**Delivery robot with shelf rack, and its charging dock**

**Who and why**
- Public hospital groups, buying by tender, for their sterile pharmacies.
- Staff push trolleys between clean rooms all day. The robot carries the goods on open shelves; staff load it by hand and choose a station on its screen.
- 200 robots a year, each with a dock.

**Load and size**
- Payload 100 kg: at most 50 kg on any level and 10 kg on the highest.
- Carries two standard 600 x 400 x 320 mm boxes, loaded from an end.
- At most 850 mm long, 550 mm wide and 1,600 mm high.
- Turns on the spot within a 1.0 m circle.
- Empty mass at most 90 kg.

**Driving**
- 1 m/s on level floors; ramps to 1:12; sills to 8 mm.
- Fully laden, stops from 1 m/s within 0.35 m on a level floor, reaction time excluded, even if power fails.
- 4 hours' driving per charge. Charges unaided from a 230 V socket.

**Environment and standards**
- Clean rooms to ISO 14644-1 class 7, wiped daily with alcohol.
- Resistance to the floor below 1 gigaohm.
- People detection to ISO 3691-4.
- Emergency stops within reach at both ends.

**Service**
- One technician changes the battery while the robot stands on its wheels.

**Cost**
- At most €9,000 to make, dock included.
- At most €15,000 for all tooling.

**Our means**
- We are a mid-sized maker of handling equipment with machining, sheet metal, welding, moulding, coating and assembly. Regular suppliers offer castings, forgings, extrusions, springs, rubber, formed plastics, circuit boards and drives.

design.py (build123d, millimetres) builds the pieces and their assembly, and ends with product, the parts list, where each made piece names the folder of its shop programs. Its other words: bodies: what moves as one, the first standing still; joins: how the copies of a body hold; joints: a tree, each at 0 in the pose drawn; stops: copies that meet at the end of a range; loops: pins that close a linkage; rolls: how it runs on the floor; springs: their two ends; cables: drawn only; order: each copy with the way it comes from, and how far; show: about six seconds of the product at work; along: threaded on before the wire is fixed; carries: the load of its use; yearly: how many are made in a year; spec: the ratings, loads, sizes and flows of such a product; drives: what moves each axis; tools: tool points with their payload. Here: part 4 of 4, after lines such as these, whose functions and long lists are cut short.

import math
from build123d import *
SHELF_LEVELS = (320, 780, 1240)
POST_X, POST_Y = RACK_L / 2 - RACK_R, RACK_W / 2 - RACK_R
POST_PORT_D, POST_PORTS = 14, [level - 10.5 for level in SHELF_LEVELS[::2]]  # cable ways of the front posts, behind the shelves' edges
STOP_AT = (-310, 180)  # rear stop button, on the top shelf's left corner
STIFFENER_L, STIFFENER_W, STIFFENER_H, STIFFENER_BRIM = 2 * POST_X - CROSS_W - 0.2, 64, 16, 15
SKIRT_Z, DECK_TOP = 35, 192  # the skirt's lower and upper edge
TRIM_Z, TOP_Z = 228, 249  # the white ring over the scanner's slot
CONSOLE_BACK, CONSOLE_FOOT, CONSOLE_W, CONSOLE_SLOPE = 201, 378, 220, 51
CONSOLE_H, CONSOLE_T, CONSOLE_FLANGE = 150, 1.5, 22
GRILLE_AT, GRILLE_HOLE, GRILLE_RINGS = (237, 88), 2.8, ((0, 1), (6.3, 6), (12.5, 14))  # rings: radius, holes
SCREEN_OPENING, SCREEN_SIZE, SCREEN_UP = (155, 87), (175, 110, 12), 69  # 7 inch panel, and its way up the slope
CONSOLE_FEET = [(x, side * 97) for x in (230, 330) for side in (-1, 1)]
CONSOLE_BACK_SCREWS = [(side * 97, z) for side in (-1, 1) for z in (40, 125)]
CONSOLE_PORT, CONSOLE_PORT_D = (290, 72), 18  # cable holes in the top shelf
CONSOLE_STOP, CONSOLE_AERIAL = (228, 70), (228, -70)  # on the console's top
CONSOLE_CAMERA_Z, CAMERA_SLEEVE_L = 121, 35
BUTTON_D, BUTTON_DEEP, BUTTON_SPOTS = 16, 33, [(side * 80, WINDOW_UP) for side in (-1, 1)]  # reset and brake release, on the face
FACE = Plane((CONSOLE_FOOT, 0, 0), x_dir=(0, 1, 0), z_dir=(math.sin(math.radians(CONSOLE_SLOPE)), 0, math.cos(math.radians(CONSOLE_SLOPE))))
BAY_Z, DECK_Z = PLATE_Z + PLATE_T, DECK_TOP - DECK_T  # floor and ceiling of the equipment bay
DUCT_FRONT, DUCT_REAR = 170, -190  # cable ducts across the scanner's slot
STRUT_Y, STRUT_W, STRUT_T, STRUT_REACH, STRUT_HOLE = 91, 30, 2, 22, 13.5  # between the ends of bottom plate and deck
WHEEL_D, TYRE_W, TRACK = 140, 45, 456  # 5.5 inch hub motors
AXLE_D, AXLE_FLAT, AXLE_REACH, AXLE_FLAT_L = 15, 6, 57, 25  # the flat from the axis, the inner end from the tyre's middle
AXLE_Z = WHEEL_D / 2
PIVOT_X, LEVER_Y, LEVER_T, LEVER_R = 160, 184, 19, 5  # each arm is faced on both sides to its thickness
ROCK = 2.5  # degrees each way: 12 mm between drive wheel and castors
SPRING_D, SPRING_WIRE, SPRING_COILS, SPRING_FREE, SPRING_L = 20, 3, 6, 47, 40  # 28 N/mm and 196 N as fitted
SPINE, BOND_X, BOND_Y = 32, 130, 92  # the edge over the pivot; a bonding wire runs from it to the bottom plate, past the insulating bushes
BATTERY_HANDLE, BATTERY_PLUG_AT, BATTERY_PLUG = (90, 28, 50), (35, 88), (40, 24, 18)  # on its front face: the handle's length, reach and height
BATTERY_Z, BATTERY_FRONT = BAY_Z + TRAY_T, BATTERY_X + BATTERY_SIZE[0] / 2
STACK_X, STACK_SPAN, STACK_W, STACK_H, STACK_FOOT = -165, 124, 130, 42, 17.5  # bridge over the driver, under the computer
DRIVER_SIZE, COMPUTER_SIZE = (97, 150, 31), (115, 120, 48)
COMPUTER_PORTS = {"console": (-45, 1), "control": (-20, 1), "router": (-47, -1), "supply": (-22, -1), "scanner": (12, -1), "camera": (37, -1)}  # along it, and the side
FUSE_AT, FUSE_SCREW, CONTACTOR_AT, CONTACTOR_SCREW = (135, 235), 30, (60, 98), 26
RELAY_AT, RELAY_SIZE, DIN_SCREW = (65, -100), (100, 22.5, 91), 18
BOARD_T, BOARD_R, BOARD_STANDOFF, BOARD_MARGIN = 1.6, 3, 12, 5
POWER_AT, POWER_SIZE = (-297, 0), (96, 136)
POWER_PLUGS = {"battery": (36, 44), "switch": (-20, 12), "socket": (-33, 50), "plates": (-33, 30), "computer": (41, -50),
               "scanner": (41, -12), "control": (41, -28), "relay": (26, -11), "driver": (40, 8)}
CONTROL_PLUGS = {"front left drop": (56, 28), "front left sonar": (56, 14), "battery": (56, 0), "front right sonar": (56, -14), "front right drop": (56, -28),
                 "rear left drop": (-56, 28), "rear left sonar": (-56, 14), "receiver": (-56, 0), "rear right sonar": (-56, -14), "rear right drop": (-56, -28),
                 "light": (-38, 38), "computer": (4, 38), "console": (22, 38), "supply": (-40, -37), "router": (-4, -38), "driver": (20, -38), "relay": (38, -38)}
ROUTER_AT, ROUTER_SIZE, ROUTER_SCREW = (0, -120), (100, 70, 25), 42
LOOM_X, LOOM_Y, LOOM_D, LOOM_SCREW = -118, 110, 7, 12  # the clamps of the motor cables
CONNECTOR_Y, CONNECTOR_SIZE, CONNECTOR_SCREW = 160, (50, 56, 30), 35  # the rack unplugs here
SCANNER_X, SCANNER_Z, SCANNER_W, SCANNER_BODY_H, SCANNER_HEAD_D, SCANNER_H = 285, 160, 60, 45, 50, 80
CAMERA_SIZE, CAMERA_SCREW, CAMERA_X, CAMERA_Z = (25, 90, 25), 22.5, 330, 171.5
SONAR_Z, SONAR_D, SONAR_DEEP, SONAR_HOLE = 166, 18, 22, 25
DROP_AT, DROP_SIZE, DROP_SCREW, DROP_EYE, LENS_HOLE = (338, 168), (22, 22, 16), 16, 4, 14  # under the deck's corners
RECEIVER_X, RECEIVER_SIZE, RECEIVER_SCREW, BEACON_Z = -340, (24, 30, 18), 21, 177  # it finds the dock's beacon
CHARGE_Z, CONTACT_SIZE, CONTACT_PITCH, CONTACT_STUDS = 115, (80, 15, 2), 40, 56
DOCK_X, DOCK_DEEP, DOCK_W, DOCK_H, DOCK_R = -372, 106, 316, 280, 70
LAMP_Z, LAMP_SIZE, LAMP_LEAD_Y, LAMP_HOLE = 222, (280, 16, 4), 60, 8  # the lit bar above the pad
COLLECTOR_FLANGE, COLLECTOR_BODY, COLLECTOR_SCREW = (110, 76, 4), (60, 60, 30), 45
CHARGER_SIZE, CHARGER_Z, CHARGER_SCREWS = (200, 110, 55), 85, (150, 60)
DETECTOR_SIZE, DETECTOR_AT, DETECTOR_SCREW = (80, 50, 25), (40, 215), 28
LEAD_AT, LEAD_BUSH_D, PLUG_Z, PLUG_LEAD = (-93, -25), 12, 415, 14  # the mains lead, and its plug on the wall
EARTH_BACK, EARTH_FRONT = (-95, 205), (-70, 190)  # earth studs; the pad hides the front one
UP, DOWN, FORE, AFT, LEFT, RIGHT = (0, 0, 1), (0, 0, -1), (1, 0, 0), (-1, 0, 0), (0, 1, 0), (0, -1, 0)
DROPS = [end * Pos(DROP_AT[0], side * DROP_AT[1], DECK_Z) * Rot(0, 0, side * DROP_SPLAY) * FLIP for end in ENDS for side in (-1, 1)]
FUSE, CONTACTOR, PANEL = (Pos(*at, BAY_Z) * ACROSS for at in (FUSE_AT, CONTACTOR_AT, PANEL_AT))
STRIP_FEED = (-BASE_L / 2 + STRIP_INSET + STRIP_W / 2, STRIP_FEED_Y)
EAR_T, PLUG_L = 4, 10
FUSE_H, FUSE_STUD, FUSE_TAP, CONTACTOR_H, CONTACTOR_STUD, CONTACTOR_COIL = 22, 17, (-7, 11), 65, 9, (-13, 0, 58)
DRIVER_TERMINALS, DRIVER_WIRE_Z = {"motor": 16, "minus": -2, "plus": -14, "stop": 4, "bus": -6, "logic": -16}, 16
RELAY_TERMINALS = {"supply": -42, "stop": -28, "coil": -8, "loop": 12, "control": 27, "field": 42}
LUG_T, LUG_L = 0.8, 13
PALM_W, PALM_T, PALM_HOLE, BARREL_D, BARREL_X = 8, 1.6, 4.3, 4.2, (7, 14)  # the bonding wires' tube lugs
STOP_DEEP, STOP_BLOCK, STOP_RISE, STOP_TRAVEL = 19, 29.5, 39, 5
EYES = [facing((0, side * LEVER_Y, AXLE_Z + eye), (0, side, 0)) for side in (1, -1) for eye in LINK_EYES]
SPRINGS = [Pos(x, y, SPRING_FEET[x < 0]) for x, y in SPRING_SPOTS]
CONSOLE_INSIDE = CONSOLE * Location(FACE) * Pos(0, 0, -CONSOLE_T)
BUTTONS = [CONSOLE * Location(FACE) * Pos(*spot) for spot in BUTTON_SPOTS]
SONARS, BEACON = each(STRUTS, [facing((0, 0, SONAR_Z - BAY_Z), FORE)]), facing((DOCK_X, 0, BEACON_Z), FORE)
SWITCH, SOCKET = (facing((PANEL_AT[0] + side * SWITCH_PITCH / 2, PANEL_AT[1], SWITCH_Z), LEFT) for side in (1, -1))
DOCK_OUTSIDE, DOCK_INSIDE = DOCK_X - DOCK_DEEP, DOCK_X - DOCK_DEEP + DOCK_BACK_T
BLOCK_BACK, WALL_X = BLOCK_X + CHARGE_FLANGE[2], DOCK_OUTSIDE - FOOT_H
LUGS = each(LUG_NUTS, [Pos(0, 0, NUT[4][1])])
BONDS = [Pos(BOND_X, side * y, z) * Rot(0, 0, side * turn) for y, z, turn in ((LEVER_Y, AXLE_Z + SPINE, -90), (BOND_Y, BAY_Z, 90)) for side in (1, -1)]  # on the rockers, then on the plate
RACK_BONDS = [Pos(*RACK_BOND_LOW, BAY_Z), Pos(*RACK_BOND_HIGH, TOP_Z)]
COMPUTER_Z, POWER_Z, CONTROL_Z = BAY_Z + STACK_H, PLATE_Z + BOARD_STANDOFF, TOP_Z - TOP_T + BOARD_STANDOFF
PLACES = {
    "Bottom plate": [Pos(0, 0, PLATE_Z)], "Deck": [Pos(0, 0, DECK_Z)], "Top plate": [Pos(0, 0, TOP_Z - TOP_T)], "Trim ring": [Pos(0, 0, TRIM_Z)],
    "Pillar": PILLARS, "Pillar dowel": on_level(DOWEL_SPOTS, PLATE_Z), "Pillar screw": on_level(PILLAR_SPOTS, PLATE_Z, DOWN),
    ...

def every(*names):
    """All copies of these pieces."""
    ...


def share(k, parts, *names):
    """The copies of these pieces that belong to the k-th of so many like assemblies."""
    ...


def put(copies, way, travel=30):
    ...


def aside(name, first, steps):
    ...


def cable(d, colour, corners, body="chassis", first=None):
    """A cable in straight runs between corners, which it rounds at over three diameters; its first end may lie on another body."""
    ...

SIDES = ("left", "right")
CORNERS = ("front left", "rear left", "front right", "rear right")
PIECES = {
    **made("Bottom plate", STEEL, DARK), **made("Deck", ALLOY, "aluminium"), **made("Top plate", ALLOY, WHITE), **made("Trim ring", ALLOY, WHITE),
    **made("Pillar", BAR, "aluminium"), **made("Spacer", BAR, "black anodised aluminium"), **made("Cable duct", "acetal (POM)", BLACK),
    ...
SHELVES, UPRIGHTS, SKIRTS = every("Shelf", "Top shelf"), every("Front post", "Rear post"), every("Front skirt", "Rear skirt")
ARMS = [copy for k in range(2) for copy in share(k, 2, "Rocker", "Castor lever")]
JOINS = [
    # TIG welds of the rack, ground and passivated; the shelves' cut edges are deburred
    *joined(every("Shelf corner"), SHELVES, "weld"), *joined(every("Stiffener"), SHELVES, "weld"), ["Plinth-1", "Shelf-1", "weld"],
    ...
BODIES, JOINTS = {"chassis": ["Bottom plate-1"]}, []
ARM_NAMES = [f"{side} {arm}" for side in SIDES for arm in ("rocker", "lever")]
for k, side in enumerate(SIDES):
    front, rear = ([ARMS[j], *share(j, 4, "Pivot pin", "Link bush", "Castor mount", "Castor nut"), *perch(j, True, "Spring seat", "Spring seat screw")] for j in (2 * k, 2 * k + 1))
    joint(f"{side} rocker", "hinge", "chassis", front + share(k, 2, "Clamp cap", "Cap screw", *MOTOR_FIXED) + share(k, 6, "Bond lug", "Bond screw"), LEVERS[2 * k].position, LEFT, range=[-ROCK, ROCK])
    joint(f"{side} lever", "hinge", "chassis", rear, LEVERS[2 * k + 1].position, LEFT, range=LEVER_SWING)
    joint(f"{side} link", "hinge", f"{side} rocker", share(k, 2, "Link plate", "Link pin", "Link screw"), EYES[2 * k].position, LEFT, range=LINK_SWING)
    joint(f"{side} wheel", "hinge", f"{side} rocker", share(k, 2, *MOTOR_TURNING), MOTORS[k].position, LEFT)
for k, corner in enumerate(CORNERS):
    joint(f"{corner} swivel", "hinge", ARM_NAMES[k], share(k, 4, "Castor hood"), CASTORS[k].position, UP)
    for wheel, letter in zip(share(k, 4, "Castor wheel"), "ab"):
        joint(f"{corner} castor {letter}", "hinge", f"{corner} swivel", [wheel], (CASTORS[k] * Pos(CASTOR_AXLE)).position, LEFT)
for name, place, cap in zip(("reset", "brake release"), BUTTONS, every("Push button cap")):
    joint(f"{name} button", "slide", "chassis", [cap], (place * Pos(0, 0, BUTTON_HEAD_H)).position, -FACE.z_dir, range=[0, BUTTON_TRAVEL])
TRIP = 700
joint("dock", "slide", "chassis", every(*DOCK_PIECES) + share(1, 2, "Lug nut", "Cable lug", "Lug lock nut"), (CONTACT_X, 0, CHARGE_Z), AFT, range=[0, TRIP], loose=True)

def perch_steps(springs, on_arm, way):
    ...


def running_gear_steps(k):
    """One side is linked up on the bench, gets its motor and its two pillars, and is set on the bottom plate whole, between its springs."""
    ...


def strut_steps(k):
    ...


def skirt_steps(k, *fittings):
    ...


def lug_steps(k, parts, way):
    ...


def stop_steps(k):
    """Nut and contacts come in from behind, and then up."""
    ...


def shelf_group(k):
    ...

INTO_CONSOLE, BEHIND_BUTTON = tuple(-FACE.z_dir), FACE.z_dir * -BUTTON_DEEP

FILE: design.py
ORDER = [
    {"put": ["Bottom plate-1"]}, put(every("Battery tray"), UP), put(every("Power board standoff"), DOWN, 15), put(share(0, 2, "Buffer"), UP, 15), *perch_steps((0, 2), False, UP),
    *[step for k in range(2) for step in (aside(f"strap {k + 1}", share(k, 2, "Battery strap"), [put(share(k, 2, "Battery cushion"), DOWN, 15)]), put([f"@strap {k + 1}"], UP, 60))],
    put(every("Motor driver", "Fuse holder", "Contactor", "DIN rail", "Power board", "Switch panel", "Cable clamp"), UP, 60),
    put(every("Strap screw", "Driver screw", "Switchgear screw", "Rail screw", "Power board screw", "Panel screw", "Cable clamp screw"), UP, 15), put(every("Safety relay"), UP, 60),
    put(every("Main switch", "Main switch rocker"), LEFT), put(every("Charge socket"), LEFT), put(every("Charge socket nut"), RIGHT),
    aside("computer", every("Electronics bracket"), [put(every("Computer"), UP), put(every("Computer screw"), DOWN, 12)]),
    put(["@computer"], UP, 60), put(every("Bracket screw"), UP, 12),
    *running_gear_steps(0), *running_gear_steps(1), put(every("Pillar screw"), DOWN, 25), put(every("Bond lug")[:-1], UP, 15), put(every("Bond screw")[:-1], UP, 15),
    *[step for k in range(4) for step in strut_steps(k)], put(every("Strut screw"), DOWN, 15),
    *[aside(f"contact {k + 1}", share(k, 2, "Charging plate"), [put(share(k, 2, "Contact stud"), AFT, 30)]) for k in range(2)],
    aside("contacts", every("Charging block"), [put(["@contact 1"], AFT), put(["@contact 2"], AFT), put(every("Contact nut"), FORE, 15), *lug_steps(0, 2, FORE)]),
    {"put": ["@contacts"], "path": [[30, 0, 0], [30, 0, 120]]}, put(every("Charging block screw"), AFT, 15),
    aside("sensors", every("Sensor mount"), [put(["Depth camera-1"], FORE), put(every("Camera screw"), AFT, 12), put(every("Scanner"), UP, 40), put(every("Scanner screw"), DOWN, 12)]),
    aside("deck", every("Deck"), [
        put(every("Diffuser standoff", "Spacer nut"), DOWN), put(share(1, 2, "Buffer"), DOWN, 15), *perch_steps((1, 3), False, DOWN),
        put(every("Deck bushing"), UP, 12), put(["@sensors"], DOWN, 60), put(every("Drop sensor", "Dock receiver"), DOWN),
        put(every("Mount screw", "Sensor screw", "Skirt shoulder screw"), DOWN, 12)]),
    put(["@deck"], UP, 80), put(every("Deck screw", "Strut top screw"), UP, 25),
    put(every("Light strip"), UP, 60), put(every("Light diffuser"), UP, 60), put(every("Diffuser screw"), UP, 12), put(every("Spacer", "Cable duct"), UP, 40),
    aside("top plate", every("Top plate"), [put(every("Trim ring"), DOWN), put(every("Control board standoff"), DOWN, 15)]),
    put(["@top plate"], UP), put(every("Spacer screw"), UP, 90), put(every("Control board", "Router", "Rack connector"), UP), put(every("Control board screw", "Router screw"), UP, 12),
    put(every("Bond lug")[-1:], UP, 15), put(every("Bond screw")[-1:], UP, 15),
    *[step for k in range(2) for step in (aside(f"angle {k + 1}", share(k, 2, "Rack angle"), [put(share(k, 2, "Plinth nut"), (AFT, FORE)[k], 10)]), put([f"@angle {k + 1}"], UP))],
    put(every("Angle screw", "Angle shoulder screw"), UP, 15),
    *[shelf_group(k) for k in range(3)],
    aside("console back", every("Console back"), [put(every("Console camera screw"), AFT, 45), put(every("Camera sleeve"), FORE, 45), put(["Depth camera-2"], FORE)]),
    aside("console", every("Console hood"), [
        *[{"put": [copy], "path": [[0, 0, 3], [0, -y, 3], [0, -y, -20]]} for copy, (_, y) in zip(every("Console nut"), CONSOLE_FEET)],
        *[{"put": [copy], "path": [[3, 0, 0], [3, -y, 0], [-20, -y, 0]]} for copy, (y, _) in zip(every("Console back nut"), CONSOLE_BACK_SCREWS)],
        put(every("Window", "Touchscreen"), INTO_CONSOLE, 15), put(every("Speaker"), LEFT),
        put(every("Push button", "Push button cap"), FACE.z_dir, 40),
        *[{"put": [copy], "path": [list(BEHIND_BUTTON), [BEHIND_BUTTON.X, -y, BEHIND_BUTTON.Z], [-150, -y, BEHIND_BUTTON.Z]]} for copy, (y, _) in zip(every("Push button nut"), BUTTON_SPOTS)],
        *stop_steps(1), put(every("Aerial"), UP, 15), put(every("Aerial nut"), DOWN, 15), put(["@console back"], AFT, 70), put(every("Console back screw"), AFT, 10)]),
    aside("rack", ["@shelf 1"], [
        put(UPRIGHTS, UP, 25), put(every("Post cap"), DOWN, 5), put(every("Post gusset"), DOWN, 25), put(every("Plinth"), DOWN, 80),
        put(share(0, 4, "Rail"), UP, 800), put(share(1, 4, "Rail"), UP, 650), put(["@shelf 2"], UP, 490),
        put(share(2, 4, "Rail"), UP, 340), put(share(3, 4, "Rail"), UP, 190), put(["@shelf 3"], UP),
        put(every("Grommet"), UP, 10), {"put": every("Post bushing"), "path": [[-70, 0, 0], [-70, 0, -80]]}, put(["@console"], UP), {"put": every("Console screw"), "path": [[0, 0, -40], [200, 0, -40]]},
        *stop_steps(0), put(every("Hatch nut"), RIGHT, 8)]),
    put(["@rack"], UP, 70), put(share(0, 2, "Plinth screw"), FORE, 15), put(share(1, 2, "Plinth screw"), AFT, 15),
    put(every("Hatch cover"), LEFT), put(every("Hatch screw"), LEFT, 12),
    # With the robot on its wheels, the battery slides in from the front and is plugged in; the skirts slide on last, and carry no leads
    put(every("Battery"), FORE, 450), put(every("Battery plug"), FORE, 60),
    aside("keeper", every("Battery keeper"), [put(every("Foam strip"), AFT, 10)]), put(["@keeper"], FORE, 60), put(every("Thumb screw"), UP, 12),
    *skirt_steps(0, put(every("Skirt window"), AFT)), *skirt_steps(1),
    aside("dock back", every("Dock back"), [
        put(["Earth stud-1"], AFT, 15), *lug_steps(2, 4, FORE), put(every("Charger", "Dock controller"), FORE, 110), put(every("Charger screw"), AFT, 15),
        put(share(0, 2, "Dock foot"), DOWN, 10), put(share(1, 2, "Dock foot"), AFT, 10)]),
    aside("dock", every("Dock cover"), [
        put(every("Dock nut"), FORE, 8), put(every("Dock front"), FORE), put(every("Collector nut"), AFT, 8), put(["Earth stud-2"], FORE, 15), *lug_steps(3, 4, AFT), put(every("Dock pad", "Dock lamp"), FORE),
        put(every("Beacon"), FORE), put(every("Beacon nut"), AFT),
        put(every("Collector", "Collector brush"), FORE, 40), put(every("Collector screw"), FORE, 15), put(every("Lead bush"), UP, 12),
        put(["@dock back"], AFT, 110), put(every("Dock screw"), AFT, 12), put(every("Mains plug"), UP)]),
    put(["@dock"], AFT, 60),
]

# Supply rails
#   Pack 38.4 V (30 to 43.8), 25 Ah, behind its protection board, its plug and the 30 A fuse.
#   Drive rail 38.4 V, 13 A rated, 32 A peak: fuse, contactor (50 A), driver, in 4 mm2 wire. Before the contactor closes, 470 ohm on the power board charge the driver's capacitors.
#   Brake rail 38.4 V, 0.9 A: a 2 A fuse on the power board, ahead of the main switch; then the safety relay's delayed contact, or the release button; then both brake coils.
#   Logic rail 38.4 V, 2 A: fuse, power board (5 A fuse), main switch; then the driver's logic and two converters.
#   12 V A, 3 A, 29 W drawn: computer, and through it both cameras.
#   12 V B, 3 A, 31 W drawn: scanner, safety relay, contactor coil, and the control board, which has a fuse each for light strip, sensors, router and screen.
#   The switched ends of the brake coils and of the contactor's coil come back to the power board in the relay's six-core cable, each to a TVS diode.
#   3.3 V, 0.2 A, on the control board. Charging 43.8 V, 8 A: plates and socket each through an ideal diode of their own, then a 10 A fuse.
# What drives or reads each part
#   Hub motors with Hall sensors, encoders and brakes: driver channels 1 and 2 (15 A rated, 30 A peak), one cable each through the hollow axle.
#   Brakes: springs apply them whenever a supply fails, 286 N at the floor; the steepest rated ramp, 1:12, pulls 149 N at full load. To push the robot, hold the console's release button.
#   Driver: CAN from the control board. Sonars, drop sensors, dock receiver and the pack's gauge: RS485 from the control board. Light strip: its switch on the control board.
#   The control board also reads the plates' voltage and the socket's third pole, and allows no driving while a charger is plugged in.
#   It allows reversing only to dock, on the beacon's beams, at 0.1 m/s and 4 N m a wheel (115 N), and turning on the spot at 0.6 rad/s, which is 0.27 m/s at the rack's corners.
#   Scanner and router: Ethernet. Cameras, screen and control board: USB. Speaker: the screen's amplifier.
#   Safety relay: input 1 is both stop buttons (two channels, in series), and input 2 the scanner's protective field. Input 3 is the control board's permit: two relays there,
#   with a volt-free contact in each channel. Input 4 is the switching outputs of the two front sonars, which watch the floor under the scan plane; the control board only passes
#   them through to its eight-core cable. The contactor's mirror contact closes the feedback loop.
#   Its instant contact has the driver brake; its delayed ones drop the contactor and the brakes. After a stop button, or at switching on, it waits for the console's reset button.
# The cores and cables that share a way are drawn as one, without their small plugs and ties
def from_power(plug, z, dx=0):
    return [(POWER_AT[0] + POWER_PLUGS[plug][0] + dx, POWER_AT[1] + POWER_PLUGS[plug][1], at) for at in (POWER_Z + BOARD_T, z)]


def from_control(plug, z):
    return [(*CONTROL_PLUGS[plug], at) for at in (CONTROL_Z + BOARD_T, z)]


def up_a_duct(duct, dx, dy, low, high):
    return [(duct + dx, dy, low), (duct + dx, dy, high)]


def from_computer(port, out, z):
    x, side = STACK_X + COMPUTER_PORTS[port][0], COMPUTER_PORTS[port][1]
    return [(x, side * (COMPUTER_SIZE[1] / 2 + PLUG_L), PORT_Z), (x, side * out, PORT_Z), (x, side * out, z)]


def from_driver(terminal, side, out, z=None):
    x, low = STACK_X + DRIVER_TERMINALS[terminal], BAY_Z + DRIVER_WIRE_Z
    return [(x, side * (DRIVER_SIZE[1] / 2 - 1), low), (x, side * out, low)] + [(x, side * out, z)] * bool(z)


def from_battery(dx, dz, out):
    """From the side of its plug; the loop lets the plug be pulled and swung clear."""
    return [(BATTERY_FRONT + BATTERY_PLUG[2] / 2 + dx, y, BATTERY_Z + BATTERY_PLUG_AT[1] + dz) for y in (BATTERY_PLUG_AT[0] + BATTERY_PLUG[0] / 2, out)]


def from_top(place, x, y, high, z):
    """Straight up from a terminal on top of a unit."""
    start = (place * Pos(x, y, high)).position
    return [tuple(start), (start.X, start.Y, z)]


def from_relay(terminal, z):
    return from_top(PLACES["Safety relay"][0], RELAY_TERMINALS[terminal], 0, RELAY_SIZE[2], z)


def from_back(place, deep, out):
    """Out of the back of a part that is set in a panel."""
    return [tuple((place * Pos(0, 0, -deep - along)).position) for along in (0, out)]


def from_connector(x, side, out):
    """side: -1 on the base's half, 1 on the rack's."""
    return [(x, CONNECTOR_Y + side * (CONNECTOR_SIZE[0] / 2 + along), CONNECTOR_Z) for along in (0, out)]


def up_a_post(start, side, dx, dy):
    """From x = start in at a front post's lower port, up inside it, and out under the top shelf."""
    x, y, (low, high) = POST_X + dx, side * (POST_Y + dy), POST_PORTS
    return [(start, y, low), (x, y, low), (x, y, high), (CONSOLE_PORT[0] + dx + 20, y, high)]


def from_lug(k, out):
    return [tuple((LUGS[k] * Pos(0, -along, LUG_T / 2)).position) for along in (LUG_L, LUG_L + out)]


def from_bond(lug, out, z):
    start, bend = ((lug * Pos(BARREL_X[1] + along, 0, BARREL_D / 2)).position for along in (0, out))
    return [start, bend, (bend.X, bend.Y, z)]


def to_scanner(y):
    return [(x, y, SCANNER_Z + 10) for x in (SCANNER_X - SCANNER_W / 2 - 20, SCANNER_X - SCANNER_W / 2)]


def twin(corners):
    """A red and a black wire side by side, which start along y from one face."""
    return [cable(1.5, colour, [(x + off, y + off * (k > 0), z) for k, (x, y, z) in enumerate(corners)]) for colour, off in (("red", 1), ("black", -1))]


def behind_screen(y, up, deep):
    return tuple((CONSOLE_INSIDE * Pos(y, up, -SCREEN_SIZE[2] - deep)).position)


LANE_Z, CEILING_Z = 165, 179  # over the battery's straps, and under the deck
LOW_Z, MID_Z, HIGH_Z, CONNECTOR_Z = TOP_Z + 28, TOP_Z + 36, TOP_Z + 45, TOP_Z + 20  # under the lowest shelf
PORT_Z, TOP, LEAD = COMPUTER_Z + COMPUTER_SIZE[2] / 2, SHELF_LEVELS[2], (DOCK_X + LEAD_AT[0], LEAD_AT[1])

CHARGER_TOP, STOP_UNDER = CHARGER_Z + CHARGER_SIZE[1] / 2, TOP + CONSOLE_H - STOP_DEEP
CABLES = [
    # Motors, each with a slack arch for its rocker's stroke
    *[cable(LOOM_D, "black", [(0, s * (TRACK / 2 - AXLE_REACH), AXLE_Z), *[(x, s * LOOM_Y, z) for x, z in ((0, AXLE_Z), (-35, AXLE_Z), (-62, 82), (-102, BAY_Z + DRIVER_WIRE_Z))],
                              *from_driver("motor", s, LOOM_Y)[::-1]], first=f"{side} rocker") for side, s in zip(SIDES, (1, -1))],
    # Bonding wires: static charge leaves the chassis through rockers, axles, bearings and tyres
    *[cable(3, "green", [(lug * Pos(x, 0, BARREL_D / 2)).position for lug, way in zip(BONDS[k::2], (1, -1)) for x in (BARREL_X[1], (LEVER_Y - BOND_Y) / 2)[::way]], first=f"{side} rocker")
      for k, side in enumerate(SIDES)],
    cable(3, "green", [*from_bond(RACK_BONDS[0], 14, 170), *from_bond(RACK_BONDS[1], 24, 170)[::-1]]),  # up the front duct to the rack's plate, past its coating and the anodised spacers
    # Drive rail
    cable(5, "red", [*from_battery(4, 6, 112), (130, 112, 136), (130, FUSE_AT[1], 136), *from_top(FUSE, 0, -FUSE_STUD, FUSE_H, 110)[::-1]]),
    cable(5, "red", [*from_top(FUSE, 0, FUSE_STUD, FUSE_H, 95), (95, 223, 124), (95, 150, 124), *from_top(CONTACTOR, 0, -CONTACTOR_STUD, CONTACTOR_H, 124)[::-1]]),
    cable(5, "red", [*from_top(CONTACTOR, 0, CONTACTOR_STUD, CONTACTOR_H, 124), *from_driver("plus", 1, 104, 124)[::-1]]),
    cable(5, "black", [*from_battery(-4, 6, 92), *from_driver("minus", 1, 92, 136)[::-1]]),
    # Logic rail, main switch and charging
    cable(3, "red", [*from_top(FUSE, *FUSE_TAP, FUSE_H, 112), (108, 220, 136), (108, 114, 136), (-215, 114, 136), *from_power("battery", 136, -2.5)[::-1]]),
    cable(3, "black", [*from_battery(-4, -6, 82), (-75, 82, 124), (-100, 44, 136), *from_power("battery", 136, 2.5)[::-1]]),
    cable(4, "red", [*from_back(SWITCH, 25, 16), (SWITCH.position.X, 225, LANE_Z), (SWITCH.position.X, 118, LANE_Z), (-190, 118, 128), (-235, 118, 128), *from_power("switch", 128)[::-1]]),
    cable(4, "red", [*from_back(SOCKET, SONAR_DEEP, 18), (SOCKET.position.X, 226, 148), (-195, 226, 148), (-195, 130, 148), *from_power("socket", 148)[::-1]]),
    *[cable(3, colour, [*from_lug(k, 10), (from_power("plates", z, 2 * s)[1][0], 10, z), *from_power("plates", z, 2 * s)[::-1]])
      for k, (colour, s) in enumerate((("black", -1), ("red", 1))) for z in [CHARGE_Z + s * CONTACT_PITCH / 2]],
    cable(4, "red", [*from_power("driver", 88), (-238, -25, 88), (-238, -62, 88), (-210, -90, 88), *from_driver("logic", -1, 90, 88)[::-1]]),
    # 12 V
    cable(4, "yellow", [*from_power("computer", 118), (-256, -98, 118), (-225, -98, PORT_Z), *from_computer("supply", 98, 0)[1::-1]]),
    cable(4, "yellow", [*from_power("scanner", LANE_Z), (-230, -30, LANE_Z), (195, -30, LANE_Z), *to_scanner(8)]),
    cable(4, "yellow", [*from_power("control", 150), *up_a_duct(DUCT_REAR, 0, -4, 150, MID_Z), (-110, -45, MID_Z), *from_control("supply", MID_Z)[::-1]]),
    cable(4, "yellow", [*from_relay("supply", 152), (-245, RELAY_AT[1], 152), (-271, -75, 152), *from_power("relay", 152)[::-1]]),
    cable(4, "yellow", [*from_control("router", MID_Z + 3), (0, ROUTER_AT[1], MID_Z + 3), (0, ROUTER_AT[1], TOP_Z + ROUTER_SIZE[2])]),
    cable(4, "yellow", [*from_control("console", LOW_Z), *from_connector(-6, -1, 55)[::-1]]),
    # Stop circuit and brakes
    cable(4, "orange", [*from_relay("stop", LANE_Z), *from_driver("stop", -1, 108, LANE_Z)[::-1]]),
    cable(4, "orange", [*from_relay("coil", 170), *from_top(CONTACTOR, *CONTACTOR_COIL, 170)[::-1]]),
    cable(3, "orange", [*from_relay("field", 169), (205, -64, 169), *to_scanner(-20)]),
    cable(5, "orange", [*from_relay("control", 172), *up_a_duct(DUCT_FRONT, -3, -13, 172, LOW_Z), (140, -45, LOW_Z), *from_control("relay", LOW_Z)[::-1]]),
    cable(5, "orange", [*from_relay("loop", 170), *up_a_duct(DUCT_FRONT, -10, -1, 170, CONNECTOR_Z), (110, 105, CONNECTOR_Z), *from_connector(18, -1, 30)[::-1]]),
    cable(5, "orange", [*from_connector(-18, 1, 39), (200, POST_Y, CONNECTOR_Z), *up_a_post(265, 1, 4, 0), (CONSOLE_PORT[0] + 3, CONSOLE_PORT[1], TOP - 16),
                        (CONSOLE_PORT[0] + 3, CONSOLE_PORT[1], TOP + 25), (CONSOLE_STOP[0] + 9, CONSOLE_STOP[1] - 9, TOP + 65), (CONSOLE_STOP[0] + 9, CONSOLE_STOP[1] - 9, STOP_UNDER)]),
    cable(4, "grey", [(CONSOLE_STOP[0] - 9, CONSOLE_STOP[1] + 9, STOP_UNDER), (CONSOLE_STOP[0] - 9, CONSOLE_STOP[1] + 9, TOP + 55), (CONSOLE_PORT[0] - 3, CONSOLE_PORT[1], TOP + 16),
                      (CONSOLE_PORT[0] - 3, CONSOLE_PORT[1], TOP - 16), *[(x, STIFFENER_W / 2 + 6, TOP - 5) for x in (190, STOP_AT[0])], (STOP_AT[0], STOP_AT[1] - 45, TOP - 16),
                      (STOP_AT[0], STOP_AT[1] - STOP_BLOCK / 2, TOP - 16)]),  # along the stiffener to the rear button
    *[cable(1.5, "orange", [*from_back(button * Pos(tab, 0), BUTTON_DEEP, 14), *[(CONSOLE_STOP[0] + dx + tab / 2, CONSOLE_STOP[1] + dy, z) for z in (TOP + 90 + tab, STOP_UNDER)]])
      for button, dx, dy in zip(BUTTONS, (-9, 0), (-9, 9)) for tab in (-4, 4)],  # reset and brake release join the stop buttons' cable here
    # Data
    cable(4, "blue", [*from_computer("scanner", 85, LANE_Z), (-120, -40, LANE_Z), (200, -40, LANE_Z), *to_scanner(-6)]),
    cable(4, "black", [*from_computer("camera", 85, LANE_Z), (-100, -62, LANE_Z), (290, -62, LANE_Z), (CAMERA_X + 12, -62, CAMERA_Z), (CAMERA_X + 12, -CAMERA_SIZE[1] / 2, CAMERA_Z)]),
    cable(4, "grey", [*from_computer("control", 85, 150), *up_a_duct(DUCT_REAR, 10, 5, 150, LOW_Z), (-90, 55, LOW_Z), *from_control("computer", LOW_Z)[::-1]]),
    cable(4, "purple", [*from_driver("bus", -1, 90, 140), *up_a_duct(DUCT_REAR, 10, -3, 140, LOW_Z), (-90, -62, LOW_Z), (-20, -62, LOW_Z), *from_control("driver", LOW_Z)[::-1]]),
    cable(4, "blue", [*from_computer("router", 85, 140), *up_a_duct(DUCT_REAR, 3, -13, 140, TOP_Z + 15), (-110, ROUTER_AT[1], TOP_Z + 15), (-ROUTER_SIZE[0] / 2, ROUTER_AT[1], TOP_Z + 15)]),
    cable(6, "black", [*from_computer("console", 90, 150), *up_a_duct(DUCT_REAR, 0, 6, 150, CONNECTOR_Z), (-120, 100, CONNECTOR_Z), *from_connector(-18, -1, 35)[::-1]]),
    cable(3, "grey", [(ROUTER_SIZE[0] / 2, ROUTER_AT[1], TOP_Z + 10), (90, ROUTER_AT[1], TOP_Z + 10), (90, 85, TOP_Z + 10), *from_connector(6, -1, 50)[::-1]]),
    cable(3, "grey", [*from_battery(4, -6, 102), (245, 102, 124), (220, 102, 170), *up_a_duct(DUCT_FRONT, 3, 0, 170, HIGH_Z), *from_control("battery", HIGH_Z)[::-1]]),
    # Sensors and light
    *[cable(3, "grey", [*start, *up_a_duct(duct, e * dx, s * dy, CEILING_Z, HIGH_Z), *from_control(f"{end} {SIDES[s < 0]} {what}", HIGH_Z)[::-1]])
      for k, (end, e, duct) in enumerate((("front", 1, DUCT_FRONT), ("rear", -1, DUCT_REAR))) for j, s in enumerate((-e, e))
      for what, dx, dy, start in (("sonar", 12, 5.5, [*from_back(SONARS[2 * k + j], SONAR_DEEP, 20), (e * 280, s * STRUT_Y, CEILING_Z)]),
                                  ("drop", 8, 11, [(DROPS[2 * k + j] * Pos(x, 0, DECK_Z - CEILING_Z)).position for x in (-DROP_SIZE[0] / 2, -60)]))],
    cable(3, "grey", [(RECEIVER_X + RECEIVER_SIZE[0] / 2, 0, CEILING_Z), *up_a_duct(DUCT_REAR, -14, 0, CEILING_Z, HIGH_Z), *from_control("receiver", HIGH_Z)[::-1]]),
    *twin([(STRIP_FEED[0], STRIP_FEED[1] - 12, DECK_TOP + 3), (STRIP_FEED[0], STRIP_FEED[1] + 1, DECK_TOP + 3), (STRIP_FEED[0], STRIP_FEED[1] + 1, 170),
           *up_a_duct(DUCT_REAR, -2, 14, 170, MID_Z), (-110, 28, MID_Z), *from_control("light", MID_Z)[::-1]]),
    # Console; the aerial's lead hangs in a loop under the top shelf
    cable(6, "black", [*from_connector(2, 1, 27), (240, CONNECTOR_Y + 52, CONNECTOR_Z), (240, -150, CONNECTOR_Z), *up_a_post(240, -1, 7, -2),
                       (CONSOLE_PORT[0] + 2.5, -CONSOLE_PORT[1], TOP - 18), behind_screen(-CONSOLE_PORT[1], SCREEN_UP + 8, 34), behind_screen(-CONSOLE_PORT[1], SCREEN_UP + 8, 0)]),
    cable(3, "grey", [*from_connector(18, 1, 15), (228, CONNECTOR_Y + 40, CONNECTOR_Z), (228, -150, CONNECTOR_Z), *up_a_post(228, -1, -1, 3.5), (308, -200, TOP - 30),
                      (CONSOLE_PORT[0] - 4, -150, TOP - 14), (CONSOLE_PORT[0] - 4, -CONSOLE_PORT[1], TOP - 14), (CONSOLE_PORT[0] - 4, -CONSOLE_PORT[1], TOP + 20),
                      (*CONSOLE_AERIAL, TOP + 70), (*CONSOLE_AERIAL, TOP + CONSOLE_H - 11)]),
    cable(4, "black", [behind_screen(20, SCREEN_UP + 25, 0), behind_screen(20, SCREEN_UP + 25, 25), (250, 0, TOP + 75), (250, 0, TOP + CONSOLE_CAMERA_Z - CAMERA_SIZE[2] / 2)]),
    *[cable(1.5, colour, [behind_screen(-50, SCREEN_UP + 30 + up, 0), behind_screen(-50, SCREEN_UP + 30 + up, 15), *[(GRILLE_AT[0], y, TOP + GRILLE_AT[1] + up) for y in (-88, 7 - CONSOLE_W / 2)]])
      for colour, up in (("red", 2), ("black", -2))],
    # Dock: mains lead, an earth wire each for back and cover, charger to controller, controller to contacts, beacon and lamp
    cable(6, "black", [(WALL_X + PLUG_LEAD, LEAD[1], PLUG_Z - 40), (WALL_X + PLUG_LEAD, LEAD[1], 355), (WALL_X + 4, LEAD[1], 320), (*LEAD, DOCK_H + 12), (*LEAD, CHARGER_TOP)], "dock"),
    cable(2.5, "green", from_lug(2, EARTH_BACK[1] - LUG_L - CHARGER_TOP), "dock"),
    cable(2.5, "green", [*from_lug(3, 16), (DOCK_OUTSIDE + 30, EARTH_FRONT[0], EARTH_FRONT[1] - LUG_L - 16), (DOCK_OUTSIDE + 30, EARTH_FRONT[0], CHARGER_TOP)], "dock"),
    cable(5, "red", [(DOCK_INSIDE + 12, DETECTOR_AT[0], CHARGER_TOP), (DOCK_INSIDE + 12, DETECTOR_AT[0], DETECTOR_AT[1] - DETECTOR_SIZE[1] / 2)], "dock"),
    cable(5, "red", [(DOCK_INSIDE + DETECTOR_SIZE[2], 24, DETECTOR_AT[1]), (DOCK_X - 18, 24, DETECTOR_AT[1]), (DOCK_X - 18, 24, CHARGE_Z + COLLECTOR_BODY[1] / 2)], "dock"),
    cable(3, "grey", [*from_back(BEACON, SONAR_DEEP, 15), (DOCK_INSIDE + 45, 10, DETECTOR_AT[1] - 12), (DOCK_INSIDE + DETECTOR_SIZE[2], 10, DETECTOR_AT[1] - 12)], "dock"),
    *[cable(1.5, colour, [(x, LAMP_LEAD_Y + off, LAMP_Z) for x in (DOCK_X, DOCK_INSIDE + DETECTOR_SIZE[2])], "dock") for colour, off in (("red", 1), ("black", -1))],
]

SWIVELS = [f"{corner} swivel" for corner in CORNERS]
product = {
    "name": "Cleanroom delivery robot with shelf rack and charging dock",
    "yearly": 200,
    "pieces": PIECES,
    "bodies": BODIES,
    "joins": JOINS,
    "joints": JOINTS,
    "loops": [{"between": [f"{side} link", f"{side} lever"], "at": list(EYES[2 * k + 1].position), "axis": list(LEFT)} for k, side in enumerate(SIDES)],
    "stops": [{"joint": f"{side} rocker", "at": at, "between": [arm, buffer]} for k, side in enumerate(SIDES)
              for at, arm, buffer in zip((-ROCK, ROCK), ARMS[2 * k:], every("Buffer")[k::2])],
    "springs": [{"copy": copy, **{end: [body, list((place * Pos(0, 0, z)).position)] for end, body, z in zip(("from", "to"), ("chassis", arm)[::(-1) ** k], (0, SPRING_L))}}
                for k, (copy, arm, place) in enumerate(zip(every("Suspension spring"), ARM_NAMES, SPRINGS))],
    "rolls": {"along": list(FORE), "wheels": [*[[f"{side} wheel", tyre] for side, tyre in zip(SIDES, every("Tyre"))],
                                              *[[name, copies[0]] for name, copies in BODIES.items() if "castor" in name]]},
    "drives": [{"joint": f"{side} wheel", "by": share(k, 2, "Motor stator", "Motor magnets"), "rated": 6.5, "peak": 16, "speed": 820, "brake": True} for k, side in enumerate(SIDES)],
    "tools": [{"on": "Shelf-1", "at": [0, 0, SHELF_LEVELS[0]], "payload_kg": 100}],
    "carries": [{"on": [shelf], "newtons": newtons} for shelf, newtons in zip(SHELVES, (490, 490, 100))],  # the most that each shelf takes
    "cables": CABLES,
    "order": ORDER,
    "show": [
        {"light": True, "seconds": 0.5},
        {"move": {"roll": 60, "dock": 60, **{swivel: 180 for swivel in SWIVELS}}, "seconds": 1},
        {"move": {"roll": TRIP, "dock": TRIP}, "seconds": 1.6},
        {"move": {"roll": TRIP - 60, "dock": TRIP - 60, **{swivel: 360 for swivel in SWIVELS}}, "seconds": 1},
        {"move": {"roll": 0, "dock": 0}, "seconds": 1.6},
    ],
    "spec": {"grams": 83000, "volts": 38.4, "watts": 490},
}
